People who bottle their own tomatoes keep asking us for a hand-cranked tomato strainer, and I'd like one in the range. Raw quartered fruit goes in at the top, smooth pulp comes off to one side into a dish on the table, and skins and seeds come out somewhere else. Nobody should have to stop and empty it. A 10 kg crate should take no more than half an hour of cranking. The top should hold 1.5 litres, and quarters of a 60 mm tomato should drop in without being poked.

It gets used at the edge of a kitchen table or worktop, 18 to 25 mm thick, and it has to stay put when somebody puts 35 N on the handle. They will also turn it backwards to free a jam, so it mustn't come apart when they do. A bowl 60 mm high needs to stand under the waste outlet. The juice is acid and gets everywhere: it must not creep out at the handle end, everything it touches must be fit for food, and the insides have to come out for washing without tools. Keep it under 2.5 kg, because it lives in a cupboard most of the year.

Plan on 20,000 a year and a factory cost of about 30 dollars. We're a kitchenware maker working in metal and plastic, and there are two limits to know about. We have no dies for punching fine holes, and anything bent has to be bent before its ends are machined.

**Design reasoning**

**What the crate and the hand ask for**

Ten kilograms in half an hour is 20 kg an hour, with waste leaving all the time. I take 40 N at the grip as the design load, a little over the 35 N asked. On a 120 mm crank that is 40 x 0.12 = 4.8 N·m, in either direction.

A quarter of a 60 mm tomato has two 30 mm sides, so it needs a passage of 30 x 1.41 = 42 mm. The feed passage is 47 mm.

**Getting rid of skins without stopping**

A bowl with a turning blade over a sieve is simple, but the skins stay in it. With 1.5 litres a fill, a 10 kg crate means about seven stops to empty it. A screw press in a perforated screen discharges all the time, so I take that.

The screen could be a cylinder or a cone. A cylinder needs a close running gap that only gets worse with wear, and something extra to throttle the outlet. In a cone, a spring can push the auger forward until its flight touches the screen, and the narrowing end gives the back pressure. The cone narrows from 51 to 28 mm inside over 120 mm, a half-angle of 5.5 degrees.

The flight's pitch falls from 23 to 11 mm and its channel from 12.4 to 3.7 mm deep. The first turn sweeps π(24.9² - 12.5²) x 23 = 34 cm³. At 60 turns a minute and half full, that is about 60 kg an hour. The flight is left-handed, so that turning clockwise, seen from the crank, pushes fruit away from the hand.

The holes are 1.2 mm, smaller than a tomato seed, in 0.5 mm stainless sheet. The perforated field is about 27% open, and the webs are about 0.7 mm at the narrowest.

**Standing firm at a table's edge**

A suction foot would need a smooth top, and the whole crank circle would have to clear the table. With the grip reaching 132 mm from the axis, plus knuckles, the axis would stand some 160 mm up. A clamp at the edge lets the crank swing below the table top, so the axis can sit at 95 mm. That leaves 71 mm under the waste spout.

A sideways push at the top of the circle tips the strainer with 40 x 0.215 = 8.6 N·m. Over the foot's half-length of 34 mm that needs about 250 N of clamping. Lifting the grip at the side of the circle is worse. The pull acts 184 mm from the foot's inner edge and the screw only 11.5 mm, so it needs 40 x 184 / 11.5 = 640 N. An M8 screw gives more than that by hand, so the clamp is sized for 2,000 N. Two horns, 30 mm to each side, bear on the table's edge and keep the body from swinging more than about a degree.

**One casting for the clamp and the press**

The body is ductile iron, sand cast and hot-dip tinned. Aluminium would be lighter, but acid attacks it bare, and the clamp thread is worked at every use. Iron takes that thread directly in the jaw, 15.5 mm long.

To save weight the leg is a 10 mm web between rims 20 mm wide. At 2,000 N the spine carries 2,000 x 29 mm = 58 N·m. Over about 1,030 mm³, plus the direct pull, that is roughly 64 MPa against a yield of 320 MPa. The screw's weakest place is its 4.8 mm neck: 2,000 / 18 mm² = 110 MPa in compression, and stainless steel takes 190 MPa even when soft.

One L-shaped core makes barrel and feed passage. Only the mouth, bush seat, hopper seat and thread are machined.

**A drive that floats and pulls apart**

The crank is 8 mm hexagon bar of drawn stainless steel in a hexagon socket in the stainless shaft. A bought snap ring holds it until it is pulled. The shaft's inner end is a 9.8 mm square, which turns a socket welded into the auger and lets it slide. At 4.8 N·m the square sees 4,800 / (0.208 x 9.8³) = 25 MPa in torsion. The crank is worst off where it leaves the shaft, 105 mm short of the grip's middle. There it sees 40 x 105 / 53 mm³ = 79 MPa in bending and 4,800 / 96 mm³ = 50 MPa in torsion, together 117 MPa. Drawn stainless bar yields at about 400 MPa.

The spring between them has a rate of 1.9 N/mm. It is 45 mm long free and 28 mm fitted, so it pushes with 32 N. A hard lump can drive the auger back 4 mm, and the force rises to 40 N. The spring is long and soft because 0.8 mm of wear on the crest lets the auger forward by 8 mm, and about half the force must remain.

An acetal bush carries the shaft. An O-ring 12 x 2 seals it and springs into a shallow recess, which keeps the shaft in when the auger is off.

**A screen that locks with a twist**

Screws or a threaded ring would clog with pulp. The screen has a collar with three lugs that turn 30 degrees behind a flange on the body's mouth, and ramps on the lugs squeeze a silicone gasket by 0.6 mm. Forward cranking drags the lugs onto their stops. Backward cranking would undo them, so the lowest lug drops behind a 0.5 mm step. Pressing the spout down frees it.

**Making 20,000 at the price**

- Hopper, chute and grip are injection moulded polypropylene. A drawn steel hopper would cost more and weigh more.
- Auger and drive socket are moulded acetal. The bush is turned, because its press fit needs closer sizes than a mould holds.
- Collar and spout are blanked and drawn from stainless sheet, then welded to the cone.
- Foot pad and gasket are compression moulded.
- Crank and clamp screw are bent first and then turned, so the ends to be turned are straight.
- The clamp's cup is turned from soft stainless bar. Crimping draws its collar in by 0.6 mm on a mean radius of 4.05 mm, a strain of 15%, and this metal bears over 40%.
- The cone has about 3,300 holes and we have no die. Laser cutting takes an estimated 35 minutes a blank, or 11,700 hours a year, which is more than a year has. It will do for first batches. Production needs sheet bought ready punched.

O-ring, snap ring and grip washer are bought.

**Order of assembly**

Press in the bush and stretch the pad over the foot. Run the clamp screw up through the jaw, put food-grade grease on its tip and crimp on its cup. Fit O-ring and spring to the shaft, and push it through the bush from inside. Weld the socket into the auger and slide it on. Twist on the welded screen with its gasket. Push in the crank, complete with grip and snap ring. Snap on the chute and set the hopper in its seat.

**Check against the brief**

- 10 kg in half an hour: to be tested; the estimate has a wide margin. Working without stops is to be tested too, since it depends on the skins leaving steadily.
- Hopper 1.5 litres: met, about 1.75 litres (bowl 1.1, funnel 0.65).
- Quarters of a 60 mm tomato: a single one passes end on, 47 mm against 42 mm. Whether one that lies across, 60 mm long, tips upright by itself, and whether several jam in the neck, or ride on the flight without being drawn in, is to be tested.
- Tops 18 to 25 mm: met. It takes 15 to 30 mm, but not thicker worktops, and the clamp screw needs a space under the top that reaches 36 mm in from the edge and 92 mm down, plus room for the fingers. Cupboards under a worktop may not leave that, so the buyer has to say which worktops count.
- 35 N at the handle: at 40 N it does not tip with a third of the clamp's 2,000 N, and the metal parts have ample margin. A sideways push also puts 40 x 173 / 30 = 230 N on one horn, which friction at foot and cup must match; that hold on a wet top and the plastic drive faces are to be tested.
- Turning backwards: to be tested. The catch must bear 4.8 / 0.031 = 155 N on one lug.
- Bowl of 60 mm: met, 71 mm. Its rim has to fit in the 17 mm between the chute's end and the spout's mouth.
- Pulp to one side: met for shallow dishes. On a rim 25 mm high the chute still slopes 8 degrees; deeper dishes drain badly, and a crate's pulp is far more than such a dish holds. This stays open: the buyer has to say how deep the dish is, and for a deeper one the axis must go up or the chute be made shallower.
- No leak at the handle: to be tested.
- Food contact: not shown yet. It depends on the choice of grades, both along the path of fruit and juice and where juice splashes the crank and clamp. The acid would eat zinc plating there, so the crank with its washer, the clamp screw and its cup are stainless steel. Plastics, rubbers and tin still need their suppliers' declarations and a migration test in acid.
- No tools for washing: met in layout; the pull on the snap ring, an estimated 50 N, and the chute's snap hooks are to be tested.
- Under 2.5 kg: estimated 1.8 kg, to be weighed.
- 30 dollars: not costed. The cast body with few machined faces, the moulded parts and the bar crank serve it. The laser-cut cone does not, and the stainless crank and clamp cost more than zinc-plated ones. Every piece has to be priced before release, with the ready-punched cone.
- 20,000 a year: missed. The cone as drawn has to be laser-cut, and that takes 11,700 hours a year. Ready-punched sheet has straight rows of holes that run out through the cut edges, so the hole pattern and the welds at seam, collar and spout have to be worked out for it and tried. The model doesn't have this cone yet.

Some weak spots stay open. Hard pressing pushes the auger back and opens up to 0.4 mm at the flight; if skins then smear over the holes, the spring must be stiffer. The strainer should not be cranked dry, since acetal then rubs on the screen; the instructions must say so. The thick root of the edge stops is fed through the thinner web and needs an iron chill in the mould; the first casting should be sawn there. The chute's larger hook must open from 35 to 60 mm as it snaps on; whether it survives that is to be tested, once its strain is worked out, and if that is too high the hook needs a wider mouth. The clamp screw turns in its cup stainless on stainless, which can seize. The grease is there to prevent it, and how long it lasts is to be tested; if it washes out soon, the cup must be of another metal.

design.py (build123d, millimetres) builds the pieces and their assembly, and ends with product, the parts list, where each made piece names the folder of its shop programs.

FILE: design.py
"""Hand-cranked tomato strainer, size 3."""
from math import asin, atan, degrees, hypot, pi, radians, tan

from build123d import *


# Places are measured from the point where the throat's axis meets the auger's; +x is toward the crank.
TABLE_Z, TABLE_T = -95, 19
TABLE_L, TABLE_W = 270, 310  # a piece of the table top

# Body
BARREL_R, BARREL_X, REAR_X = 32, -26, 30
NECK_R, NECK_X = 30, -29
BOSS_R, BOSS_X = 13.5, 46
FLAT_AT, FLAT_SLOPE = 30, 22.5
TAG_L, TAG_W, TAG_H = 25, 10, 0.6
THROAT_R, THROAT_Z, THROAT_LIP, THROAT_FLARE = 31, 43, 1.5, 6
SEAT_D, SEAT_Z = 53.5, 30  # hopper seat, on a ledge 4 thick over the barrel
BORE_R, BORE_X, FEED_R = 26, 24, 23.5  # cored passages
BUSH_SEAT_X, SPOT_D, SEAT_LEAD = 26, 25, 0.45
MOUTH_X, RING_X, RING_PLAY, FLANGE_T = -44, -38, 0.3, 2.5  # bayonet ring under the collar
LUGS, LUG_ANGLE, LOCK_TURN = 3, 30, 30
GROOVE_D, GROOVE_W, ENTRY_D = 12, 5, 16
CATCH_H, CATCH_TURN = 0.5, 3  # a step in the lowest groove, and the degrees of play behind it
LEG_W, WEB_T, RIM_W, POCKET_SLOPE = 20, 10, 2, 30
HIP_FRONT, HIP_BACK, HIP_Z = -36, 19, -22
LEG_FRONT, LEG_BACK, KNEE_Z, KNEE_FILLET, CROOK_Z, CROOK_R = 28, 47, -70, 8, -77, 30
JAW_TOP, JAW_BOTTOM, JAW_R, JAW_FILLET, HEEL, CLAMP_X = -131, -146.5, 9, 4, 8, 8.5
STOP_Y, STOP_Z, STOP_ROOT, STOP_TIP, STOP_LAND = 30, -110, 10.5, 2.5, 3
FOOT_X, FOOT_L, FOOT_W, FOOT_T, BRIDGE_L = 10, 68, 26, 6, 20
GUSSET_X, GUSSET_H, GUSSET_LEAN, GUSSET_W0, GUSSET_W1 = -8, 30, 12, 17, 6
PAD_T, PAD_WALL, PAD_H, PAD_GAP = 3, 2, 11, 36
PAD_STRETCH, PAD_LIP = 0.5, 1
PAD_GAP_LEAN = 5  # the gap's edges lean, so that the mould's halves shut on a slope
LEG_DRAFT, FOOT_DRAFT, CAST_FILLET, MOULD_DRAFT, CORE_DRAFT = 2, 1.2, 2, 0.5, 1

# Drive
BUSH_D, BUSH_BORE, BUSH_L = 19, 15, 25
BUSH_FLANGE_D, BUSH_FLANGE_T, BUSH_PRESS = 24, 2, 0.1
BARB_H, BARB_L, LEAD_H, LEAD_L = 0.3, 1.8, 0.6, 1.3  # barb outside the boss, lead-ins for it and for the O-ring
SHAFT_D, SHAFT_L = BUSH_BORE - 0.3, 52.5  # pressing the bush in takes 0.13 of this play
SHOULDER_D, SHOULDER_T = 19, 3
SQUARE, SQUARE_PLAY, SQUARE_L, SQUARE_CORNER_D = 10, 0.2, 26, 12.8
PILOT_D, PILOT_L, CHAMFER = 6.2, 15, 0.8  # guides the spring
COIL_SEAT_L, COIL_GRIP = 2, 0.3  # the spring's end coil is pushed over this seat and stays on it
SEAL_BORE, SEAL_CORD, SEAL_Z, SEAL_GROOVE_D, SEAL_GROOVE_W = 12, 2, 10, 12.1, 2.7  # O-ring 12 x 2 and its groove
DETENT_H, DETENT_RAMP = 0.25, 1  # the O-ring springs into this recess of the bush and holds the shaft in
HEX, HEX_PLAY, HEX_DEPTH, HEX_PILOT_D, HEX_MOUTH_D = 8, 0.1, 20, 8.3, 10.2  # socket for 8 mm hexagon bar
CLIP_D, CLIP_WIRE, CLIP_ARC = 8.9, 0.8, 300  # round wire snap ring DIN 7993 B8
CLIP_X, CLIP_GROOVE_D, CLIP_GROOVE_W = 2, 6.5, 1  # its groove in the crank
RECESS_D, RECESS_DEPTH, RECESS_L, CLIP_RAMP = 9.6, 16.5, 2.5, 30  # it opens into this recess of the shaft
SPRING_D, SPRING_WIRE, SPRING_COILS, SPRING_FREE, SPRING_L = 9, 1.1, 14, 45, 28  # 1.9 N/mm, 32 N as fitted
FLOAT = 4
SOCKET_D, SOCKET_FLOOR, SOCKET_RIM_T, SOCKET_PLAY = 20, 2.5, 1.5, 0.3
WELD_D, WELD_L, WELD_SHEAR = 22.4, 2, 0.3  # ultrasonic shear joint that seals the socket into the auger
KEYS, KEY_W, KEY_H, KEY_L = 4, 3, 1, 25
CRANK_R, CRANK_REACH, CRANK_LEAN, CRANK_BEND_R, CRANK_HEX_L = 120, 49, 8, 16, 18
JOURNAL_D, JOURNAL_L, PIN_D, PIN_L = 7.8, 44, 5.8, 6  # the journal tapers with the grip's ribs
SPIGOT_D, PEEN_D, PEEN_H = 4, 6.5, 1.2  # peened end of the crank
WASHER_D, WASHER_BORE, WASHER_T = 9, 4.3, 0.8  # ISO 7089 M4
GRIP_L, GRIP_D0, GRIP_D1, GRIP_NOSE, GRIP_GAP = 80, 19.5, 24.5, 5, 1
GRIP_HOLE = 13
GRIP_WEB, GRIP_RIBS, GRIP_RIB_W, GRIP_PLAY = 5, 4, 1.8, 0.3
FLUTES, FLUTE_D, FLUTE_DEPTH, FLUTE_L = 14, 3.4, 1.1, 70

# Auger
AUGER_L, NOSE_L, NOSE_R, AUGER_WALL = 178, 5, 3, 3.5
ROOT_R0, ROOT_R1, FLIGHT_R, FLIGHT_LAND, FLIGHT_GAP = 12.5, 11, BORE_R - 1.1, 1.4, 0.05
TURNS, PITCH_IN, PITCH_OUT, FLIGHT_Z, FLIGHT_ANGLE, FLANK = 10, 23, 11, 4, 135, 0.66

# Screen
CONE_X, CONE_L, CONE_R0, CONE_R1, CONE_T = -46.5, 120, 25.5, 14, 0.5
HOLE_D, HOLE_PITCH, ROW_PITCH, ROWS, FIRST_ROW = 1.2, 2.15, 1.9, 58, 6.5
SECTORS = 12  # the holes repeat sector by sector
SEAM_W, SEAM_POSE = 2.6, 120  # plain band for the weld, turned to the back
COLLAR_R, COLLAR_T, COLLAR_NECK, COLLAR_BEND = 33.5, 1.2, 4.5, 1.2
LUG_PLAY, LUG_RAMP, WELD_GAP = 0.3, 15, 0.1  # the ramp draws the screen in by 1
GASKET_BASE, GASKET_T, GASKET_SQUEEZE, BEAD_R, BEAD_W = 1.5, 3.3, 0.6, 29, 1.2  # only the narrow bead is squeezed, with about 60 N
SPOUT_T, SPOUT_LAP, SPOUT_NECK, SPOUT_L, SPOUT_FLARE, SPOUT_BEND = 0.6, 2.5, 7, 22.5, 21, 4
RIM_R, RIM_SKIRT = 1.5, 1.5  # the spout's rim is turned back in the die, not rolled shut

# Hopper and chute
HOPPER_R, HOPPER_TOP, HOPPER_LIP, HOPPER_WALL, HOPPER_PLAY = 95, 152, 3.5, 2, 0.05
BOWL_R0, BOWL_R1, BOWL_Z, FUNNEL_Z = 88, 90.5, 105, 44
CHUTE_X, CHUTE_W, CHUTE_BACK, CHUTE_RIM, CHUTE_FLOOR = -101.5, 135, 60, -1.5, -45.5
CHUTE_WALL, CHUTE_DRAFT, FLOOR_FILLET, BACK_FILLET, CHEEK_FILLET = 1.8, 1.5, 7, 10, 30
CHEEK_Y, CHEEK_ANGLE, CHEEK_LEAN, DROP_Y, LIP_Y, LIP_R, LIP_L = -58, 25, 11, -82, -154, 42, 7
GUTTER_W, GUTTER_DEPTH, GUTTER_Y, GUTTER_R, GUTTER_SLOPE = 21, 2.5, -75, 6, 35
HOOK_W, HOOK_END, HOOK_LEAD, HOOK_PLAY = 3.4, 116, 136, 0.05

# Clamp: takes table tops up to 30 thick
THREAD_D, THREAD_PITCH, THREAD_L = 8, 1.25, 46
WIRE_D = 25.4 * 9 / 32  # 9/32 inch wire, at the pitch diameter of the rolled M8-6g
SHANK_L, LOOP_H, LOOP_R, LOOP_ANGLE, LOOP_GAP, LOOP_POSE = 54, 28, 8, 38, 6.5, 138
TIP_D, TIP_L, TIP_NECK_D, TIP_NECK_L = 6.2, 4.4, 4.8, 2  # a knob that passes the jaw's thread
CUP_D, CUP_H, CUP_T, CUP_HUB_T = 26, 6, 2, 3.5
CUP_BORE, CUP_WALL, CRIMP, CRIMP_L = 6.6, 1.5, 0.6, 2  # the cup's collar is pinched in under the knob from the sides


def slope(angle):
    return tan(radians(angle))


CONE_SLOPE = (CONE_R0 - CONE_R1) / CONE_L
SECTOR = 360 / SECTORS
RING_R = COLLAR_R - COLLAR_T - RING_PLAY
GROOVE_R = NECK_R + 0.1
GROOVE_PATH_R = GROOVE_R + GROOVE_D / 2
LUG_ANGLES = [LUG_ANGLE + k * 360 / LUGS for k in range(LUGS)]
# Start, length and lift of each bayonet cut: the lowest groove runs over the catch, and drops into a seat at its end.
GROOVES = [*((angle, LOCK_TURN, 0) for angle in LUG_ANGLES[:-1]), (LUG_ANGLES[-1], LOCK_TURN, CATCH_H), (LUG_ANGLES[-1], CATCH_TURN, 0)]
STOP_X = LEG_FRONT - STOP_Y * slope(FOOT_DRAFT)
SHAFT_X = BUSH_SEAT_X - BUSH_FLANGE_T
SPRING_BORE = SPRING_D - 2 * SPRING_WIRE
SPRING_X = SHAFT_X - SHOULDER_T - SQUARE_L
AUGER_X = SHAFT_X - SHOULDER_T - FLOAT - SOCKET_RIM_T
SOCKET_L = AUGER_X - SPRING_X + SPRING_L + SOCKET_FLOOR
CRANK_X = SHAFT_X + SHAFT_L - HEX_DEPTH
JOURNAL_X = CRANK_REACH + CRANK_R * slope(CRANK_LEAN) + CRANK_HEX_L
JOURNAL_END_D = JOURNAL_D - 2 * JOURNAL_L * slope(MOULD_DRAFT)
WEB_Z = JOURNAL_L + (PIN_L - GRIP_WEB) / 2 - GRIP_GAP
COLLAR_X = MOUTH_X - GASKET_T + GASKET_SQUEEZE
SPOUT_X = CONE_X - CONE_L + SPOUT_LAP
SPOUT_R = CONE_R1 + SPOUT_LAP * CONE_SLOPE + CONE_T + WELD_GAP / 2 + SPOUT_T
LIP_Z = CHUTE_FLOOR - GUTTER_DEPTH
CHUTE_SLOPE = degrees(asin(-TABLE_Z / hypot(LIP_Y, LIP_Z)) - atan(LIP_Z / LIP_Y))  # the lip rests on the table
HOOKS = ((1, NECK_R, 5.5, 187, 160), (-1, SPOUT_R, 5, 225, 135))  # side, radius gripped, thickness, angles of the lower jaw's end and of its lead-in
CUP_Z = TABLE_Z - TABLE_T - CUP_H
SCREW_Z = CUP_Z + CUP_H - CUP_T - TIP_L
AXIS_HEIGHT = SHANK_L + LOOP_H + WIRE_D / 2 - SCREW_Z
ON_FLOOR = (Align.CENTER, Align.CENTER, Align.MIN)


def near(items, *points):
    """The vertex or edge nearest to each point."""
    return [min(items, key=lambda item: (item.center() - Vector(point)).length) for point in points]


def sheet_wall(points, radius, thickness):
    """The section of a pressing, along the middle of its sheet."""
    with BuildSketch() as section:
        with BuildLine():
            FilletPolyline(*points, radius=radius + thickness / 2)
        trace(line_width=thickness)
    return section.sketch


def foot_plan():
    side, end = FOOT_W / 2, FOOT_L / 2
    tip = side - end * slope(FOOT_DRAFT)
    with BuildSketch() as plan:
        Polygon((-side, 0), (-tip, -end), (tip, -end), (side, 0), (tip, end), (-tip, end), align=None)
        fillet([corner for corner in plan.vertices() if abs(corner.Y) > 1], tip - 0.5)
    return plan.sketch


def foot_wedge(height):
    """The drafted slab of the foot, from the ridge of its underside."""
    with BuildPart() as slab:
        with BuildSketch(Plane.XZ):
            Rectangle(2 * FOOT_W, height, align=(Align.CENTER, Align.MIN))
        extrude(amount=FOOT_L, both=True, taper=FOOT_DRAFT)
    return slab.part


def body_foot():
    """The foot, with the bridge and the gusset that tie it to the leg."""
    with BuildPart() as foot:
        with BuildSketch():
            add(foot_plan())
            side = [(0, PAD_GAP / 2), (FOOT_W / 2 - 1, PAD_GAP / 2 - 2), (BRIDGE_L, LEG_W / 2 - 2)]
            Polygon(*[(x, -y) for x, y in side], *reversed(side), align=None)
        extrude(amount=FOOT_T)
        add(foot_wedge(FOOT_T), mode=Mode.INTERSECT)
        for z, front, width in ((FOOT_T - 2, GUSSET_X, GUSSET_W0), (GUSSET_H, GUSSET_X + GUSSET_LEAN, GUSSET_W1)):
            with BuildSketch(Plane.XY.offset(z)):
                y, draft = width / 2, GUSSET_W0 / 2 * slope(LEG_DRAFT)
                Polygon((front, 0), (front + draft, -y), (BRIDGE_L - draft, -y), (BRIDGE_L, 0), (BRIDGE_L - draft, y), (front + draft, y), align=None)
                fillet(near(vertices(), (front, -y), (front, y)), 0.7 * y)
        loft()
    return foot.part


def leg_outline():
    nose, heel = CLAMP_X - JAW_R, [(LEG_BACK - HEEL, JAW_BOTTOM), (LEG_BACK, JAW_BOTTOM + HEEL), (LEG_BACK, KNEE_Z)]
    with BuildSketch() as outline:
        Polygon((HIP_FRONT, HIP_Z), (LEG_FRONT, CROOK_Z), (LEG_FRONT, JAW_TOP), (nose, JAW_TOP), (nose, JAW_BOTTOM), *heel, (HIP_BACK, HIP_Z), align=None)
        fillet(near(outline.vertices(), (LEG_FRONT, CROOK_Z)), CROOK_R)
        fillet(near(outline.vertices(), (LEG_FRONT, JAW_TOP)), JAW_FILLET)
        fillet(near(outline.vertices(), *heel), KNEE_FILLET)
    return outline.sketch


def body_leg():
    """The leg with its jaw, drafted from the parting at y = 0."""
    with BuildPart() as leg:
        with BuildSketch(Plane.XZ):
            add(leg_outline())
        extrude(amount=LEG_W / 2, taper=LEG_DRAFT)
        fillet(near(leg.edges(), (CLAMP_X - JAW_R, -LEG_W / 2, (JAW_TOP + JAW_BOTTOM) / 2)), JAW_R)
        fillet(near(leg.edges(), (LEG_BACK, -LEG_W / 2, STOP_Z), (LEG_FRONT, -LEG_W / 2, STOP_Z)), 1.2)
        mirror(about=Plane.XZ)
    return leg.part


def leg_pockets():
    """The hollows on both sides that leave the leg a web between two rims."""
    with BuildPart() as pockets:
        with BuildSketch(Plane.XZ.offset(LEG_W / 2 + 1)):
            add(leg_outline())
            offset(amount=-RIM_W)
            with Locations((CLAMP_X + JAW_R / 3, JAW_BOTTOM)):
                Rectangle(LEG_W, LEG_W, align=(Align.MAX, Align.MIN), mode=Mode.SUBTRACT)
            Rectangle(3 * BARREL_R, 2 * BARREL_R, mode=Mode.SUBTRACT)
        extrude(amount=(WEB_T - LEG_W) / 2 - 1, taper=POCKET_SLOPE)
        fillet(pockets.edges().group_by(Axis.Y)[-1], CAST_FILLET)
        mirror(about=Plane.XZ)
    return pockets.part


def table_stops():
    """Two horns beside the leg that bear on the table's edge."""
    root, blend = LEG_BACK - 1, STOP_ROOT + CAST_FILLET
    with BuildPart() as horns:
        for y, back, high in ((0, root, blend + 0.5), (WEB_T / 2, root, blend), (WEB_T / 2 + CAST_FILLET, root - 1, STOP_ROOT), (STOP_Y, STOP_X + 2 * STOP_LAND, STOP_TIP)):
            with BuildSketch(Plane.XZ.offset(y)) as horn:
                x, top, bottom, ridge = STOP_X + y * slope(FOOT_DRAFT), STOP_Z + high, STOP_Z - 0.8 * high, 1 + high / 8
                Polygon((x, top), (x, bottom), (x + STOP_LAND, bottom), (back, STOP_Z - ridge), (back, STOP_Z + ridge), (x + STOP_LAND, top), align=None)
                fillet(horn.vertices(), 1.2)
        loft(ruled=True)
        fillet(horns.edges().group_by(Axis.Y)[0], 1)
        mirror(about=Plane.XZ)
    return horns.part


def body_outside():
    """The body's cast skin, with nothing cored out or machined."""
    with BuildPart() as body:
        with BuildSketch(Plane.XZ) as barrel:
            corners = [(NECK_X, NECK_R), (BARREL_X, BARREL_R), (REAR_X - 2, BARREL_R), (REAR_X, BOSS_R + 0.5), (BOSS_X, BOSS_R)]
            Polygon((MOUTH_X, 0), (MOUTH_X, RING_R), (RING_X, RING_R), (RING_X + 1, NECK_R), *corners, (BOSS_X + 1, 0), align=None)
            fillet(near(barrel.vertices(), *corners), 2.5)
        revolve(axis=Axis.X)
        with BuildSketch(Plane.XZ) as throat:
            lip = (THROAT_R + THROAT_LIP, THROAT_Z - 1)
            Polygon((0, 0), (THROAT_R - 0.5, 0), (THROAT_R, THROAT_Z - THROAT_FLARE), lip, (0, THROAT_Z + 3), align=None)
            fillet(near(throat.vertices(), lip), CAST_FILLET)
        revolve(axis=Axis.Z)
        fillet(body.edges(Select.NEW), CAST_FILLET)
        add(body_leg())
        fillet(body.edges(Select.NEW), CAST_FILLET)
        with Locations((FOOT_X, 0, TABLE_Z + PAD_T)):
            add(body_foot())
        add(leg_pockets(), mode=Mode.SUBTRACT)
        add(table_stops())
        with BuildSketch(Plane.YZ):
            with PolarLocations(FLAT_AT, 2, -FLAT_SLOPE, 2 * FLAT_SLOPE - 180, endpoint=True):
                Rectangle(BARREL_R, BARREL_R, align=(Align.MIN, Align.CENTER))
        extrude(amount=REAR_X, both=True, mode=Mode.SUBTRACT)
        # the pattern's number tag, left blank
        with BuildSketch(Plane(Rot(X=90 + FLAT_SLOPE)).offset(FLAT_AT)):
            Rectangle(TAG_L, TAG_W)
        extrude(amount=TAG_H, taper=40)
    return body.part


def body_core():
    """The cored barrel and feed passage."""
    with BuildPart() as core:
        with BuildSketch(Plane.YZ.offset(BORE_X)):
            Circle(BORE_R)
        extrude(amount=MOUTH_X - BORE_X)
        fillet(core.edges().filter_by(GeomType.CIRCLE).sort_by(Axis.X)[-1], 3)
        Cylinder(FEED_R, THROAT_Z + 3, align=ON_FLOOR, rotation=(0, 0, 90))
    return core.part


def make_body():
    mouth = Plane.YZ.offset(MOUTH_X)
    with BuildPart() as body:
        add(body_outside())
        add(body_core(), mode=Mode.SUBTRACT)
        with Locations((0, 0, SEAT_Z)):
            Cylinder(SEAT_D / 2, THROAT_Z, align=ON_FLOOR, mode=Mode.SUBTRACT)
        with Locations(Plane.YZ):
            Cylinder(SPOT_D / 2, BUSH_SEAT_X, align=ON_FLOOR, mode=Mode.SUBTRACT)
        with Locations(Plane(origin=(BUSH_SEAT_X, 0, 0), z_dir=(-1, 0, 0))):
            CounterSinkHole(BUSH_D / 2, BUSH_D / 2 + SEAT_LEAD, BOSS_X, 60)
        # bayonet: an entry through the flange, and a groove behind it; the auger drags the lug against the groove's end
        # the catch holds it when the crank is turned back, and lets go when the spout is pressed down
        for angle, turn, lift in GROOVES:
            with BuildSketch(mouth.offset(FLANGE_T + lift)):
                SlotArc(Edge.make_circle(GROOVE_PATH_R, start_angle=angle, end_angle=angle + turn), GROOVE_D)
            extrude(amount=GROOVE_W, mode=Mode.SUBTRACT)
        with BuildSketch(mouth):
            with PolarLocations(GROOVE_R + ENTRY_D / 2, LUGS, LUG_ANGLE + LOCK_TURN):
                Circle(ENTRY_D / 2)
        extrude(amount=FLANGE_T + GROOVE_W, mode=Mode.SUBTRACT)
        with Locations((CLAMP_X, 0, JAW_BOTTOM)):
            Cylinder(THREAD_D / 2, JAW_TOP - JAW_BOTTOM, align=ON_FLOOR, mode=Mode.SUBTRACT)  # M8
    return body.part


def pad_hollow():
    """The room for the foot: a little tight, under a lip that keeps the pad on, and open toward the leg."""
    with BuildPart() as hollow:
        for inset, height in ((PAD_STRETCH, FOOT_T), (PAD_STRETCH + PAD_LIP, PAD_H)):
            with BuildSketch():
                add(foot_plan())
                offset(amount=-inset)
            extrude(amount=height)
        with BuildSketch():
            Rectangle(BRIDGE_L, PAD_GAP, align=(Align.MIN, Align.CENTER))
        extrude(amount=PAD_H, taper=-PAD_GAP_LEAN)
        add(foot_wedge(2 * PAD_H), mode=Mode.INTERSECT)
    return hollow.part


def make_foot_pad():
    with BuildPart() as pad:
        with BuildSketch():
            add(foot_plan())
            offset(amount=PAD_WALL)
        extrude(amount=PAD_H)
        fillet(pad.edges().group_by(Axis.Z)[0], 1)
        with Locations((0, 0, PAD_T)):
            add(pad_hollow(), mode=Mode.SUBTRACT)
    return pad.part


def bush_bore():
    """Radius and z, from the lead-in for the O-ring over its recess to the outer end."""
    r, start, end = BUSH_BORE / 2, SEAL_Z - SEAL_CORD / 2, SEAL_Z + SEAL_CORD / 2
    return [(r + LEAD_H, 0), (r, LEAD_L), (r, start - DETENT_RAMP), (r + DETENT_H, start), (r + DETENT_H, end), (r, end + DETENT_RAMP), (r, BUSH_L)]


def make_bush():
    seat, flange = (BUSH_D + BUSH_PRESS) / 2, BUSH_FLANGE_D / 2
    barb = [(seat, BUSH_L - BARB_L), (seat + BARB_H, BUSH_L - BARB_L), (seat + BARB_H, BUSH_L - LEAD_L), (seat + BARB_H - LEAD_H, BUSH_L)]
    with BuildPart() as bush:
        with BuildSketch(Plane.XZ):
            Polygon((flange, 0), (flange, BUSH_FLANGE_T), (seat, BUSH_FLANGE_T), *barb, *reversed(bush_bore()), align=None)
        revolve(axis=Axis.Z)
    return bush.part


def shaft_outer_end():
    """Radius and z, from the crank end over the journal to the shoulder."""
    r = SHAFT_D / 2
    return [(r - 1.3, SHAFT_L), (r - 0.3, SHAFT_L - 1), (r, SHAFT_L - 4), (r, 0), (SHOULDER_D / 2, 0)]

def shaft_inner_end():
    """Radius and z, from the spring's pilot over the blank of the square to the shoulder."""
    pilot, square, step = PILOT_D / 2, SQUARE_CORNER_D / 2, -SHOULDER_T - SQUARE_L
    seat = (SPRING_BORE + COIL_GRIP) / 2
    return [(pilot - CHAMFER, step - PILOT_L), (pilot, step - PILOT_L + CHAMFER), (pilot, step - 2 * COIL_SEAT_L), (seat, step - COIL_SEAT_L), (seat, step),
            (square - CHAMFER, step), (square, step + CHAMFER), (square, -SHOULDER_T), (SHOULDER_D / 2, -SHOULDER_T)]

def shaft_socket():
    """Radius and z, from the countersink to the recess behind the hexagon; ramps close the crank's snap ring on its way in and out."""
    r, mouth, recess, start = HEX_PILOT_D / 2, HEX_MOUTH_D / 2, RECESS_D / 2, SHAFT_L - RECESS_DEPTH
    return [(mouth, SHAFT_L), (r, SHAFT_L - (mouth - r) / slope(CLIP_RAMP)), (r, start), (recess, start - (recess - r) / slope(CLIP_RAMP)),
            (recess, start - RECESS_L), (r, start - RECESS_L)]


def make_shaft():
    floor = SHAFT_L - HEX_DEPTH
    with BuildPart() as shaft:
        with BuildSketch(Plane.XZ):
            Polygon((0, -SHOULDER_T - SQUARE_L - PILOT_L), *shaft_inner_end(), *reversed(shaft_outer_end()), *shaft_socket(), (HEX_PILOT_D / 2, floor), (0, floor), align=None)
            with Locations((SEAL_GROOVE_D / 2, SEAL_Z)):
                Rectangle(SHAFT_D, SEAL_GROOVE_W, align=(Align.MIN, Align.CENTER), mode=Mode.SUBTRACT)
        revolve(axis=Axis.Z)
        with BuildSketch(Plane.XY.offset(-SHOULDER_T)):
            Circle(SHOULDER_D / 2)
            Rectangle(SQUARE - SQUARE_PLAY, SQUARE - SQUARE_PLAY, mode=Mode.SUBTRACT)
        extrude(amount=-SQUARE_L, mode=Mode.SUBTRACT)
        with BuildSketch(Plane.XY.offset(SHAFT_L)):
            RegularPolygon((HEX + HEX_PLAY) / 2, 6, major_radius=False)
        extrude(amount=-RECESS_DEPTH - RECESS_L, mode=Mode.SUBTRACT)
    return shaft.part


def keyed_plug(play, length, lead_in):
    """The drive socket's outside; made longer, it is the auger's hollow."""
    r = (SOCKET_D - play) / 2
    tip = (r - length * slope(CORE_DRAFT), length)
    with BuildPart() as plug:
        with BuildSketch(Plane.XZ) as section:
            Polygon((0, 0), (r, 0), tip, (0, length), align=None)
            chamfer(near(section.vertices(), tip), lead_in)
        revolve(axis=Axis.Z)
        with BuildSketch():
            with PolarLocations(r, KEYS, 180 / KEYS):
                Rectangle(2 * KEY_H, KEY_W - play)
        extrude(amount=KEY_L - play, taper=MOULD_DRAFT)
    return plug.part


def make_drive_socket():
    mouth = SQUARE + 2 * SQUARE_L * slope(MOULD_DRAFT)
    with BuildPart() as socket:
        add(keyed_plug(SOCKET_PLAY, SOCKET_L, CHAMFER))
        Cylinder((WELD_D + WELD_SHEAR) / 2, WELD_L, align=ON_FLOOR)
        with Locations((0, 0, -SOCKET_RIM_T)):
            Cylinder(ROOT_R0, SOCKET_RIM_T, align=ON_FLOOR)
        with BuildSketch(Plane.XY.offset(-SOCKET_RIM_T)):
            RectangleRounded(mouth, mouth, 1)
        extrude(amount=SOCKET_RIM_T + SOCKET_L - SOCKET_FLOOR, taper=MOULD_DRAFT, mode=Mode.SUBTRACT)
    return socket.part


def crest(z):
    """The flight's radius: parallel in the barrel, then following the screen."""
    return min(FLIGHT_R, CONE_R0 - FLIGHT_GAP - (z - AUGER_X + CONE_X) * CONE_SLOPE)


def flight_section(turn):
    """The left-hand flight after so many turns; its flanks slope with its climb, so that the mould lets go."""
    pitch = PITCH_IN + (PITCH_OUT - PITCH_IN) * turn / TURNS
    z, land = FLIGHT_Z + turn * (PITCH_IN + pitch) / 2, FLIGHT_LAND / 2
    root = ROOT_R0 + (ROOT_R1 - ROOT_R0) * z / AUGER_L
    foot = land + (crest(z) - root + 1) * FLANK * pitch / (2 * pi * root)
    corners = [(root - 1, 0, z - foot), (crest(z - land), 0, z - land), (crest(z + land), 0, z + land), (root - 1, 0, z + foot)]
    return Rot(Z=FLIGHT_ANGLE - 360 * turn) * Face(Wire.make_polygon(corners))


def auger_outside():
    nose = [(ROOT_R1, AUGER_L), (NOSE_R, AUGER_L + NOSE_L)]
    with BuildPart() as auger:
        with BuildSketch(Plane.XZ) as stem:
            Polygon((0, 0), (ROOT_R0, 0), *nose, (0, AUGER_L + NOSE_L), align=None)
            fillet(near(stem.vertices(), *nose), 2)
        revolve(axis=Axis.Z)
        for turn in range(TURNS):
            loft([flight_section(turn + k / 16) for k in range(17)])
    return auger.part


def auger_hollow():
    with BuildPart() as hollow:
        add(keyed_plug(0, AUGER_L + NOSE_L - AUGER_WALL, NOSE_R))
        Cylinder(WELD_D / 2, WELD_L + SOCKET_PLAY, align=ON_FLOOR)
    return hollow.part


def make_auger():
    with BuildPart() as auger:
        add(auger_outside())
        add(auger_hollow(), mode=Mode.SUBTRACT)
    return auger.part


def cone_mid_r(z):
    return CONE_R0 + CONE_T / 2 - z * CONE_SLOPE


def sector_holes():
    """The staggered holes of one sector, both its edges included: z, angle, and whether the hole lies in the band of a seam."""
    for row in range(ROWS):
        z = FIRST_ROW + row * ROW_PITCH
        count = round(2 * pi * cone_mid_r(z) / SECTORS / HOLE_PITCH)
        for k in range(count + 1 - row % 2):
            angle = (k + row % 2 / 2) * SECTOR / count
            yield z, angle, radians(abs(angle - SECTOR / 2)) * cone_mid_r(z) < SEAM_W / 2


def cone_sector(seam):
    """The skin of one sector, open toward its neighbours."""
    square_on = Rot(Y=90 - degrees(atan(CONE_SLOPE)))
    with BuildPart() as sector:
        with BuildSketch(Plane.XZ):
            Polygon((CONE_R0, 0), (CONE_R0 + CONE_T, 0), (CONE_R1 + CONE_T, CONE_L), (CONE_R1, CONE_L), align=None)
        revolve(axis=Axis.Z, revolution_arc=SECTOR)
        with Locations([Rot(Z=angle) * Pos(cone_mid_r(z), 0, z) * square_on for z, angle, in_band in sector_holes() if not (seam and in_band)]):
            Cylinder(HOLE_D / 2, 3 * CONE_T, mode=Mode.SUBTRACT)
    return sector.faces() - sector.faces().filter_by(GeomType.PLANE).filter_by(Axis.Z, reverse=True)


def make_screen_cone():
    plain = cone_sector(seam=False)
    return Solid(Shell([*cone_sector(seam=True), *(Rot(Z=k * SECTOR) * face for k in range(1, SECTORS) for face in plain)]))


def collar_line():
    """The middle of the collar's sheet, from the skirt's edge to the neck's."""
    skirt, neck = COLLAR_R - COLLAR_T / 2, cone_mid_r(CONE_X - COLLAR_X) + (CONE_T + COLLAR_T) / 2 + WELD_GAP
    return [(skirt, COLLAR_X - RING_X), (skirt, COLLAR_T / 2), (neck, COLLAR_T / 2), (neck - (COLLAR_NECK - COLLAR_T / 2) * CONE_SLOPE, COLLAR_NECK)]


def collar_blank():
    with BuildPart() as collar:
        with BuildSketch(Plane.XZ):
            add(sheet_wall(collar_line(), COLLAR_BEND, COLLAR_T))
        revolve(axis=Axis.Z)
    return collar.part


def collar_lug(radius):
    """A strip of the skirt, lanced and pressed in; the ramp on its leading half draws the collar onto the gasket."""
    width = RING_X - MOUTH_X - FLANGE_T
    with BuildPart() as lug:
        with BuildSketch():
            Circle(COLLAR_R)
            with Locations((GROOVE_PATH_R, 0)):
                Circle(radius, mode=Mode.INTERSECT)
        extrude(amount=width)
        split(bisect_by=Plane((0, 0, width), z_dir=(0, slope(LUG_RAMP), 1)), keep=Keep.BOTTOM)
    return lug.part


def make_screen_collar():
    radius, home = GROOVE_D / 2 - LUG_PLAY, 90 - LUG_ANGLE + degrees(LUG_PLAY / GROOVE_R)
    with BuildPart() as collar:
        add(collar_blank())
        with Locations((0, 0, COLLAR_X - RING_X)), PolarLocations(0, LUGS, home):
            add(collar_lug(radius))
            add(collar_lug(radius - COLLAR_T), mode=Mode.SUBTRACT)
    return collar.part


def spout_line(start, skirt):
    """The middle of the spout's sheet: from the points of start along the neck, up the flare, and round the rim."""
    neck = SPOUT_R - SPOUT_T / 2
    mouth = neck + (SPOUT_L - SPOUT_NECK) * slope(SPOUT_FLARE)
    with BuildLine() as line:
        flare = FilletPolyline(*start, (neck, SPOUT_NECK), (mouth, SPOUT_L), radius=SPOUT_BEND + SPOUT_T / 2)
        rim = JernArc(flare @ 1, flare % 1, RIM_R, SPOUT_FLARE - 180)
        PolarLine(rim @ 1, skirt, -90)
    return line.wire()


def make_waste_spout():
    with BuildPart() as spout:
        with BuildSketch(Plane.XZ):
            trace(spout_line([(SPOUT_R - SPOUT_T / 2, 0)], RIM_SKIRT), SPOUT_T)
        revolve(axis=Axis.Z)
    return spout.part


def hopper_shape(inset):
    """The funnel's outside, or its hollow when inset by the wall; z = 0 is the end of the neck."""
    neck, top, rise = SEAT_D / 2 - HOPPER_PLAY - inset, HOPPER_TOP - SEAT_Z, inset * slope(22.5) - SEAT_Z
    knees = [(neck, FUNNEL_Z + rise), (BOWL_R0 - inset, BOWL_Z + rise)]
    with BuildPart() as funnel:
        with BuildSketch(Plane.XZ) as section:
            Polygon((0, 0), (neck - 0.15, 0), *knees, (BOWL_R1 - inset, top), (0, top), align=None)
            fillet(near(section.vertices(), *knees), 1.5)
        revolve(axis=Axis.Z)
    return funnel.part


def hopper_lip(inset):
    """The turned-down lip's outside, or the groove under it when inset by the wall."""
    with BuildPart() as lip:
        with BuildSketch(Plane.XY.offset(HOPPER_TOP - HOPPER_LIP - SEAT_Z)):
            Circle(HOPPER_R - inset)
        extrude(amount=HOPPER_LIP - inset)
        fillet(lip.edges().sort_by(Axis.Z)[-1], HOPPER_LIP - 0.5 - inset)
    return lip.part


def make_hopper():
    with BuildPart() as hopper:
        add(hopper_shape(0))
        add(hopper_lip(0))
        add(hopper_lip(HOPPER_WALL) - hopper_shape(0), mode=Mode.SUBTRACT)  # groove under the lip
        add(hopper_shape(HOPPER_WALL), mode=Mode.SUBTRACT)
    return hopper.part


def chute_shape(inset):
    """The trough's outside, or its hollow when inset by the wall; both run on past rim and lip. The origin is on the screen's axis."""
    floor, front = CHUTE_FLOOR + inset, LIP_Y - 10
    side = CHUTE_W / 2 + floor * slope(CHUTE_DRAFT)
    with BuildPart() as trough:
        with BuildSketch(Plane.XY.offset(floor)):
            with Locations((0, front)):
                Rectangle(2 * (side - inset), CHUTE_BACK - inset - front, align=(Align.CENTER, Align.MIN))
        extrude(amount=-2 * floor, taper=-CHUTE_DRAFT)
        for way in (1, -1):
            outward = Vector(way, 0, 0).rotate(Axis.Y, way * CHEEK_LEAN).rotate(Axis.Z, -way * CHEEK_ANGLE)
            split(bisect_by=Plane((way * side, CHEEK_Y, floor), z_dir=outward).offset(-inset), keep=Keep.BOTTOM)
        fillet(near(trough.edges(), (side, GUTTER_Y, 0), (-side, GUTTER_Y, 0)), CHEEK_FILLET - inset)
        fillet(near(trough.edges(), (side, CHUTE_BACK, 0), (-side, CHUTE_BACK, 0)), BACK_FILLET - inset)
        fillet(trough.edges().group_by(Axis.Z)[0].sort_by(Axis.Y)[1:], FLOOR_FILLET - inset)
        with BuildSketch(Plane.XY.offset(floor)):
            with Locations((0, GUTTER_Y + (CHUTE_WALL - inset) / 2)):
                RectangleRounded(GUTTER_W + CHUTE_WALL - inset, GUTTER_Y - front - CHUTE_WALL, GUTTER_R, align=(Align.CENTER, Align.MAX))
        extrude(amount=-GUTTER_DEPTH, taper=GUTTER_SLOPE)
    return trough.part


def above_chute_rim():
    """All that lies over the rim, which is level as far as DROP_Y and then sweeps down to the lip."""
    low, far = CHUTE_FLOOR + CHUTE_WALL + 0.5, 250
    with BuildPart() as air:
        with BuildSketch(Plane.YZ):
            with BuildLine():
                sweep_down = TangentArc((DROP_Y, CHUTE_RIM), (LIP_Y + LIP_L, low), tangent=(-1, 0))
                Polyline(sweep_down @ 1, (-far, low), (-far, far), (far, far), (far, CHUTE_RIM), sweep_down @ 0)
            make_face()
        extrude(amount=far, both=True)
    return air.part


def make_chute():
    with BuildPart() as chute:
        add(chute_shape(0))
        add(above_chute_rim(), mode=Mode.SUBTRACT)
        for side, r, thickness, end, lead in HOOKS:
            wall = Plane.YZ.offset(side * (CHUTE_W / 2 - CHUTE_WALL + HOOK_W))
            with BuildSketch(wall):
                Circle(r + thickness)
            extrude(amount=-side * 2 * HOOK_W)
            with BuildSketch(wall):
                Circle(r + HOOK_PLAY)
                tip, tip_lead, jaw, jaw_lead = (Vector(r, 0).rotate(Axis.Z, angle) for angle in (HOOK_END, HOOK_LEAD, end, lead))
                Polygon((0, 0), tip, tip + tip_lead, jaw + 1.5 * jaw_lead, jaw, align=None)
            extrude(amount=-side * 2 * HOOK_W, mode=Mode.SUBTRACT)
        add(chute_shape(CHUTE_WALL), mode=Mode.SUBTRACT)
        with BuildSketch(Plane.XY.offset(CHUTE_FLOOR + FLOOR_FILLET)):
            with Locations((0, LIP_Y + LIP_R / 4)):
                Rectangle(CHUTE_W, LIP_R, align=(Align.CENTER, Align.MAX))
            with Locations((0, LIP_Y + LIP_R)):
                Circle(LIP_R, mode=Mode.SUBTRACT)
        extrude(amount=-2 * FLOOR_FILLET, mode=Mode.SUBTRACT)
    return chute.part


def peened_end(length):
    """A spigot along z, with the head that is peened on it."""
    with BuildPart() as end:
        Cylinder(SPIGOT_D / 2, length, align=ON_FLOOR)
        with Locations((0, 0, length)):
            Cylinder(PEEN_D / 2, PEEN_H, align=ON_FLOOR)
        fillet(end.edges().sort_by(Axis.Z)[-1], 1)
    return end.part


def crank_path():
    """The crank's bar; the grip is meant to run parallel to the shaft."""
    with BuildLine(Plane.XZ) as path:
        FilletPolyline((0, 0), (CRANK_REACH, 0), (JOURNAL_X - CRANK_HEX_L, -CRANK_R), (JOURNAL_X, -CRANK_R), radius=CRANK_BEND_R)
    return path.wire()


def make_crank():
    journal = Plane.YZ.offset(JOURNAL_X).shift_origin((JOURNAL_X, 0, -CRANK_R))
    with BuildPart() as crank:
        with BuildSketch(Plane.YZ):
            RegularPolygon(HEX / 2, 6, major_radius=False)
        sweep(path=crank_path())
        with Locations(journal):
            Cone(JOURNAL_D / 2, JOURNAL_END_D / 2, JOURNAL_L, align=ON_FLOOR)
            Cylinder(PIN_D / 2, JOURNAL_L + PIN_L, align=ON_FLOOR)
        with Locations(journal.offset(JOURNAL_L + PIN_L)):
            add(peened_end(WASHER_T))
        # round nose and groove for the snap ring
        with BuildSketch():
            nose, root, back = HEX / 2 - HEX_PLAY, CLIP_GROOVE_D / 2, CLIP_X + CLIP_GROOVE_W
            Polygon((0, nose - CHAMFER), (CHAMFER, nose), (CLIP_X, nose), (CLIP_X, root), (back, root), (back, HEX), (0, HEX), align=None)
        revolve(axis=Axis.X, mode=Mode.SUBTRACT)
    return crank.part


def make_grip():
    shoulder, hole, bore, web = GRIP_L - GRIP_NOSE, GRIP_HOLE / 2, (PIN_D + GRIP_PLAY) / 2, WEB_Z + GRIP_WEB
    # the web runs on the crank's pin, between its shoulder and the washer
    hollow = [(hole, GRIP_L), (hole - (GRIP_L - web) * slope(MOULD_DRAFT), web), (bore + 0.1, web), (bore, WEB_Z), (0, WEB_Z)]
    with BuildPart() as flute:
        Cylinder(FLUTE_D / 2, FLUTE_L + FLUTE_D, align=ON_FLOOR)
        fillet(flute.edges().sort_by(Axis.Z)[-1], FLUTE_D / 2 - 0.1)
    with BuildPart() as grip:
        with BuildSketch(Plane.XZ) as section:
            Polygon((0, 0), (GRIP_D0 / 2, 0), (GRIP_D1 / 2, shoulder), (hole + 1, GRIP_L), *hollow, align=None)
            fillet(near(section.vertices(), (GRIP_D0 / 2, 0)), 1.5)
        revolve(axis=Axis.Z)
        # ribs steady it on the journal
        for z in (0, WEB_Z):
            with BuildSketch(Plane.XY.offset(z)):
                draft = z * slope(MOULD_DRAFT)
                Circle(hole - draft)
                with PolarLocations((JOURNAL_D + GRIP_PLAY) / 2 - draft, GRIP_RIBS):
                    Rectangle(hole, GRIP_RIB_W + 2 * draft, align=(Align.MIN, Align.CENTER), mode=Mode.SUBTRACT)
                fillet(vertices(), 0.6)
        loft(ruled=True, mode=Mode.SUBTRACT)
        with PolarLocations((GRIP_D0 + FLUTE_D) / 2 - FLUTE_DEPTH, FLUTES):
            with Locations(Rot(Y=degrees(atan((GRIP_D1 - GRIP_D0) / 2 / shoulder))) * Pos(Z=-FLUTE_D)):
                add(flute.part, mode=Mode.SUBTRACT)
    return grip.part


def screw_path():
    """The clamp screw's wire, from its shoulder down round the three-cornered loop."""
    half, base = LOOP_H * slope(LOOP_ANGLE), -SHANK_L - LOOP_H
    with BuildLine(Plane.XZ) as path:
        FilletPolyline((0, 0), (0, -SHANK_L), (-half, base), (half, base), (LOOP_GAP * slope(LOOP_ANGLE), -SHANK_L - LOOP_GAP), radius=LOOP_R)
    return path.wire()


def make_clamp_screw():
    with BuildPart() as screw:
        with BuildSketch():
            Circle(WIRE_D / 2)
        sweep(path=screw_path())
        with BuildSketch():
            Circle(THREAD_D / 2)  # M8
        extrude(amount=-THREAD_L)
        Cylinder(TIP_NECK_D / 2, TIP_NECK_L, align=ON_FLOOR)
        with Locations((0, 0, TIP_NECK_L)):
            Cylinder(TIP_D / 2, TIP_L - TIP_NECK_L, align=ON_FLOOR)
        chamfer(screw.edges().sort_by(Axis.Z)[-1], CHAMFER)
    return screw.part


def cup_outline(crimp):
    """Radius and z, from the floor of the socket round its collar and the rim to the middle of the face."""
    bore, collar, floor = CUP_BORE / 2, CUP_BORE / 2 + CUP_WALL, CUP_H - CUP_T
    lip = [(bore, CRIMP_L), (bore - crimp, 0), (collar - crimp, 0), (collar, CRIMP_L)]
    return [(0, floor), (bore, floor), *lip, (collar, CUP_H - CUP_HUB_T), (CUP_D / 2, floor), (CUP_D / 2, CUP_H), (0, CUP_H)]


def make_pressure_cup(crimp=CRIMP):
    with BuildPart() as cup:
        with BuildSketch(Plane.XZ):
            Polygon(*cup_outline(crimp), align=None)
        revolve(axis=Axis.Z)
    return cup.part


def ring(outside, bore, length):
    with BuildPart() as tube:
        Cylinder(outside / 2, length, align=ON_FLOOR)
        Hole(bore / 2)
    return tube.part


def make_gasket():
    """A flat ring that fills the collar from the cone's edge to the skirt, with a bead toward the body."""
    bore, rim, half = CONE_R0 + CONE_T, COLLAR_R - COLLAR_T, BEAD_W / 2
    crown = [(BEAD_R + half, GASKET_T), (BEAD_R - half, GASKET_T)]
    with BuildPart() as gasket:
        with BuildSketch(Plane.XZ) as section:
            Polygon((bore, 0), (rim, 0), (rim, GASKET_BASE), (BEAD_R + half, GASKET_BASE), *crown, (BEAD_R - half, GASKET_BASE), (bore, GASKET_BASE), align=None)
            fillet(near(section.vertices(), (rim, 0)), COLLAR_BEND)
            fillet(near(section.vertices(), *crown), half - 0.1)
        revolve(axis=Axis.Z)
    return gasket.part


def make_spring():
    return ring(SPRING_D, SPRING_BORE, SPRING_L)


def make_washer():
    return ring(WASHER_D, WASHER_BORE, WASHER_T)


def make_shaft_seal():
    with BuildPart() as seal:
        Torus((SEAL_BORE + SEAL_CORD) / 2, SEAL_CORD / 2)
    return seal.part


def make_snap_ring():
    with BuildPart() as clip:
        with BuildSketch(Plane.XZ):
            with Locations(((CLIP_D - CLIP_WIRE) / 2, 0)):
                Circle(CLIP_WIRE / 2)
        revolve(axis=Axis.Z, revolution_arc=CLIP_ARC)
    return clip.part


def make_table_top():
    with BuildPart() as table:
        Box(TABLE_L, TABLE_W, TABLE_T, align=(Align.MAX, Align.CENTER, Align.MAX))
    return table.part


if __name__ == "__main__":
    def at(x=0, y=0, z=0):
        return (x, y, AXIS_HEIGHT + z)

    def made(folder, material, finish, **more):
        return {"folder": folder, "material": material, "finish": finish, **more}

    def m8(male, start, end):
        return [{"male": male, "d": THREAD_D, "pitch": THREAD_PITCH, "from": start, "to": end}]

    FORWARD, BACKWARD = (0, -90, 0), (0, 90, 0)
    FRONT, REAR, UP, DOWN = (-1, 0, 0), (1, 0, 0), (0, 0, 1), (0, 0, -1)
    GRIP_X, FEED = CRANK_X + JOURNAL_X, at(z=SEAT_Z + 10)

    assembly = Compound(children=[
        Location(at()) * make_body(),  # Body-1
        Location(at(FOOT_X, 0, TABLE_Z)) * make_foot_pad(),  # Foot pad-1
        Location(at(SHAFT_X), BACKWARD) * make_bush(),  # Bush-1
        Location(at(SHAFT_X), BACKWARD) * Rot(Z=90) * make_shaft(),  # Shaft-1
        Location(at(SHAFT_X + SEAL_Z), BACKWARD) * make_shaft_seal(),  # Shaft seal-1
        Location(at(SPRING_X), FORWARD) * make_spring(),  # Spring-1
        Location(at(AUGER_X), FORWARD) * make_drive_socket(),  # Drive socket-1
        Location(at(AUGER_X), FORWARD) * make_auger(),  # Auger-1
        Location(at(COLLAR_X), BACKWARD) * make_gasket(),  # Gasket-1
        Location(at(COLLAR_X), FORWARD) * make_screen_collar(),  # Screen collar-1
        Location(at(CONE_X), FORWARD) * Rot(Z=SEAM_POSE) * make_screen_cone(),  # Screen cone-1
        Location(at(SPOUT_X), FORWARD) * make_waste_spout(),  # Waste spout-1
        Location(at(z=SEAT_Z)) * make_hopper(),  # Hopper-1
        Location(at(CHUTE_X), (CHUTE_SLOPE, 0, 0)) * make_chute(),  # Chute-1
        Location(at(CRANK_X)) * make_crank(),  # Crank-1
        Location(at(CRANK_X + CLIP_X + CLIP_GROOVE_W / 2), BACKWARD) * make_snap_ring(),  # Snap ring-1
        Location(at(GRIP_X + GRIP_GAP, 0, -CRANK_R), BACKWARD) * make_grip(),  # Grip-1
        Location(at(GRIP_X + JOURNAL_L + PIN_L, 0, -CRANK_R), BACKWARD) * make_washer(),  # Washer-1
        Location(at(CLAMP_X, 0, SCREW_Z), (0, 0, LOOP_POSE)) * make_clamp_screw(),  # Clamp screw-1
        Location(at(CLAMP_X, 0, CUP_Z)) * make_pressure_cup(),  # Pressure cup-1
        Location(at(STOP_X, 0, TABLE_Z)) * make_table_top(),  # Table top-1
    ])

    STAINLESS, RED, IVORY, HAND_FORCE = "stainless steel 304", "#d81e18 plastic", "#e6e2d0 plastic", 40
    CLAMP_FORCE, CLAMP_OPEN = 2000, 360 * (JAW_TOP - CUP_Z) / THREAD_PITCH
    product = {
        "name": "Hand-cranked tomato strainer",
        "yearly": 20000,
        "pieces": {
            "Body": made("body", "ductile iron", "tin", threads=m8(False, [CLAMP_X, 0, JAW_BOTTOM], [CLAMP_X, 0, JAW_TOP])),  # GJS-500-7
            "Foot pad": made("foot_pad", "rubber EPDM", "black rubber"),
            "Bush": made("bush", "acetal (POM)", IVORY),
            "Shaft": made("shaft", STAINLESS, "stainless steel"),
            "Shaft seal": {"bought": "ORING 12x2", "material": "silicone"},
            "Spring": made("spring", STAINLESS, "stainless steel"),
            "Drive socket": made("drive_socket", "acetal (POM)", IVORY),
            "Auger": made("auger", "acetal (POM)", IVORY),
            "Gasket": made("gasket", "silicone", "white rubber"),  # food grade, 40 Shore A
            "Screen collar": made("screen_collar", STAINLESS, "stainless steel"),
            "Screen cone": made("screen_cone", STAINLESS, "stainless steel"),
            "Waste spout": made("waste_spout", STAINLESS, "stainless steel"),
            "Hopper": made("hopper", "PP", RED),
            "Chute": made("chute", "PP", RED),
            "Crank": made("crank", STAINLESS, "stainless steel", set=True),  # drawn bar, which yields at about 400 MPa
            "Snap ring": {"bought": "round wire snap ring DIN 7993 B8", "material": "stainless spring steel 301", "finish": "stainless steel", "flexible": True},
            "Grip": made("grip", "PP", "#9a9a96 plastic"),
            "Washer": {"bought": "ISO7089 M4", "material": STAINLESS, "finish": "stainless steel"},
            "Clamp screw": made("clamp_screw", STAINLESS, "stainless steel", threads=m8(True, [0, 0, 0], [0, 0, -THREAD_L])),
            "Pressure cup": made("pressure_cup", STAINLESS, "stainless steel", set=True),
            "Table top": {"bought": "faced chipboard, 19 mm", "material": "MDF", "finish": "#cdb99b paint", "prop": True},
        },
        "bodies": {
            "frame": ["Body-1"],
            "drive": ["Shaft-1", "Shaft seal-1", "Spring-1", "Crank-1", "Snap ring-1", "Washer-1"],
            "auger": ["Auger-1", "Drive socket-1"],
            "grip": ["Grip-1"],
            "screw": ["Clamp screw-1"],
            "cup": ["Pressure cup-1"],
        },
        "joins": [
            ["Bush-1", "Body-1", "press"],  # its barb also springs out behind the boss
            ["Foot pad-1", "Body-1", "press"],  # stretched on, with its lip over the foot
            ["Screen collar-1", "Screen cone-1", "weld"],  # TIG
            ["Waste spout-1", "Screen cone-1", "weld"],  # TIG
            ["Drive socket-1", "Auger-1", "weld"],  # ultrasonic
            ["Spring-1", "Shaft-1", "press"],
            ["Snap ring-1", "Crank-1", "snap"],
            ["Snap ring-1", "Shaft-1", "snap"],  # a firm pull takes the crank off
            ["Hopper-1", "Body-1", "rests"],
            # the chute can also swing on its hooks, up onto the rim of a dish
            ["Chute-1", "Body-1", "snap"],
            ["Chute-1", "Waste spout-1", "snap"],
            ["Crank-1", "Washer-1", "stake"],
        ],
        "joints": [
            {"name": "crank", "type": "hinge", "on": "frame", "moves": "drive", "at": at(SHAFT_X + BUSH_L / 2), "axis": REAR,
             "holds_by": ["Auger-1", "Screen cone-1"]},  # the spring presses the two together
            {"name": "float", "type": "slide", "on": "drive", "moves": "auger", "at": at(AUGER_X), "axis": REAR, "range": [0, FLOAT]},
            {"name": "grip", "type": "hinge", "on": "drive", "moves": "grip", "at": at(GRIP_X + JOURNAL_L / 2, 0, -CRANK_R), "axis": REAR},
            # the table top ends this range; without it the screw runs on until the jaws are shut
            {"name": "clamp", "type": "screw", "on": "frame", "moves": "screw", "at": at(CLAMP_X, 0, JAW_TOP), "axis": UP, "pitch": THREAD_PITCH,
             "range": [CLAMP_OPEN, 0]},
            {"name": "swivel", "type": "hinge", "on": "screw", "moves": "cup", "at": at(CLAMP_X, 0, SCREW_Z), "axis": UP},
        ],
        "stops": [
            {"joint": "float", "at": 0, "between": ["Auger-1", "Screen cone-1"]},  # the spring takes the flight half a millimetre on, to touch
            {"joint": "float", "at": FLOAT, "between": ["Drive socket-1", "Shaft-1"]},
            {"joint": "clamp", "at": CLAMP_OPEN, "between": ["Pressure cup-1", "Body-1"]},
            {"joint": "clamp", "at": 0, "between": ["Pressure cup-1", "Table top-1"]},
        ],
        "springs": [{"copy": "Spring-1", "from": ["drive", at(SPRING_X)], "to": ["auger", at(SPRING_X - SPRING_L)]}],
        "order": [
            {"put": ["Body-1"]},
            {"put": ["Bush-1"], "from": FRONT, "travel": 100},
            {"put": ["Foot pad-1"], "path": [[0, 0, -12], [-50, 0, 0]]},
            {"put": ["Clamp screw-1"], "from": DOWN, "travel": 40},
            {"put": ["Pressure cup-1"], "path": [[0, 0, 8], [-40, 0, 0]]},
            {"group": "shaft", "steps": [
                {"put": ["Shaft-1"]},
                {"put": ["Shaft seal-1"], "from": REAR, "travel": 55},
                {"put": ["Spring-1"], "from": FRONT, "travel": 20}]},
            {"put": ["@shaft"], "from": FRONT, "travel": 130},
            {"group": "auger", "steps": [{"put": ["Auger-1"]}, {"put": ["Drive socket-1"], "from": REAR, "travel": 60}]},
            {"put": ["@auger"], "from": FRONT, "travel": 70},
            {"group": "screen", "steps": [
                {"put": ["Screen cone-1"]},
                {"put": ["Screen collar-1"], "from": FRONT, "travel": 135},
                {"put": ["Waste spout-1"], "from": FRONT, "travel": 10},
                {"put": ["Gasket-1"], "from": REAR, "travel": 15}]},
            {"put": ["@screen"], "from": FRONT, "travel": 140, "turn": {"at": at(), "axis": REAR, "angle": LOCK_TURN}},
            {"group": "crank", "steps": [
                {"put": ["Crank-1"]},
                {"put": ["Grip-1"], "from": REAR, "travel": 60},
                {"put": ["Washer-1"], "from": REAR, "travel": 35},
                {"put": ["Snap ring-1"], "from": FRONT, "travel": 5}]},
            {"put": ["@crank"], "from": REAR, "travel": 25},
            {"put": ["Chute-1"], "path": [[0, 55, -10], [0, 130, 0]]},
            {"put": ["Hopper-1"], "from": UP, "travel": 25},
            {"put": ["Table top-1"], "from": FRONT, "travel": 230},  # it is the strainer that is slid onto the table, with its clamp open
        ],
        "show": [
            {"move": {"clamp": -1800, "swivel": 1800}, "seconds": 0.7},
            {"move": {"clamp": 0, "swivel": 0}, "seconds": 1},
            {"move": {"crank": -720, "grip": 720, "float": FLOAT / 2}, "seconds": 2.2, "steady": True},
            {"move": {"crank": -1440, "grip": 1440, "float": 0}, "seconds": 2.2, "steady": True},
        ],
        "spec": {
            "size": [None, None, 360],
            "loads": [{"on": "Grip-1", "newtons": HAND_FORCE, "way": [0, -1, 0]},
                      {"joint": "crank", "newton_metres": HAND_FORCE * CRANK_R / 1000},
                      {"on": "Pressure cup-1", "newtons": CLAMP_FORCE, "way": DOWN},
                      {"on": "Hopper-1", "newtons": 20, "way": DOWN}],
            "flows": [{"of": "tomato pulp", "bar": 0.1, "in": FEED, "out": at(CHUTE_X, 0, -(ROOT_R1 + cone_mid_r(CONE_X - CHUTE_X)) / 2), "bore": HOLE_D},  # to the screen's holes
                      {"of": "tomato skins and seeds", "bar": 0.1, "in": FEED, "out": at(SPOUT_X, 0, -(ROOT_R1 + CONE_R1) / 2), "bore": 2}],
        },
        "stands": False,
        "mounted": ["Table top-1"],
    }
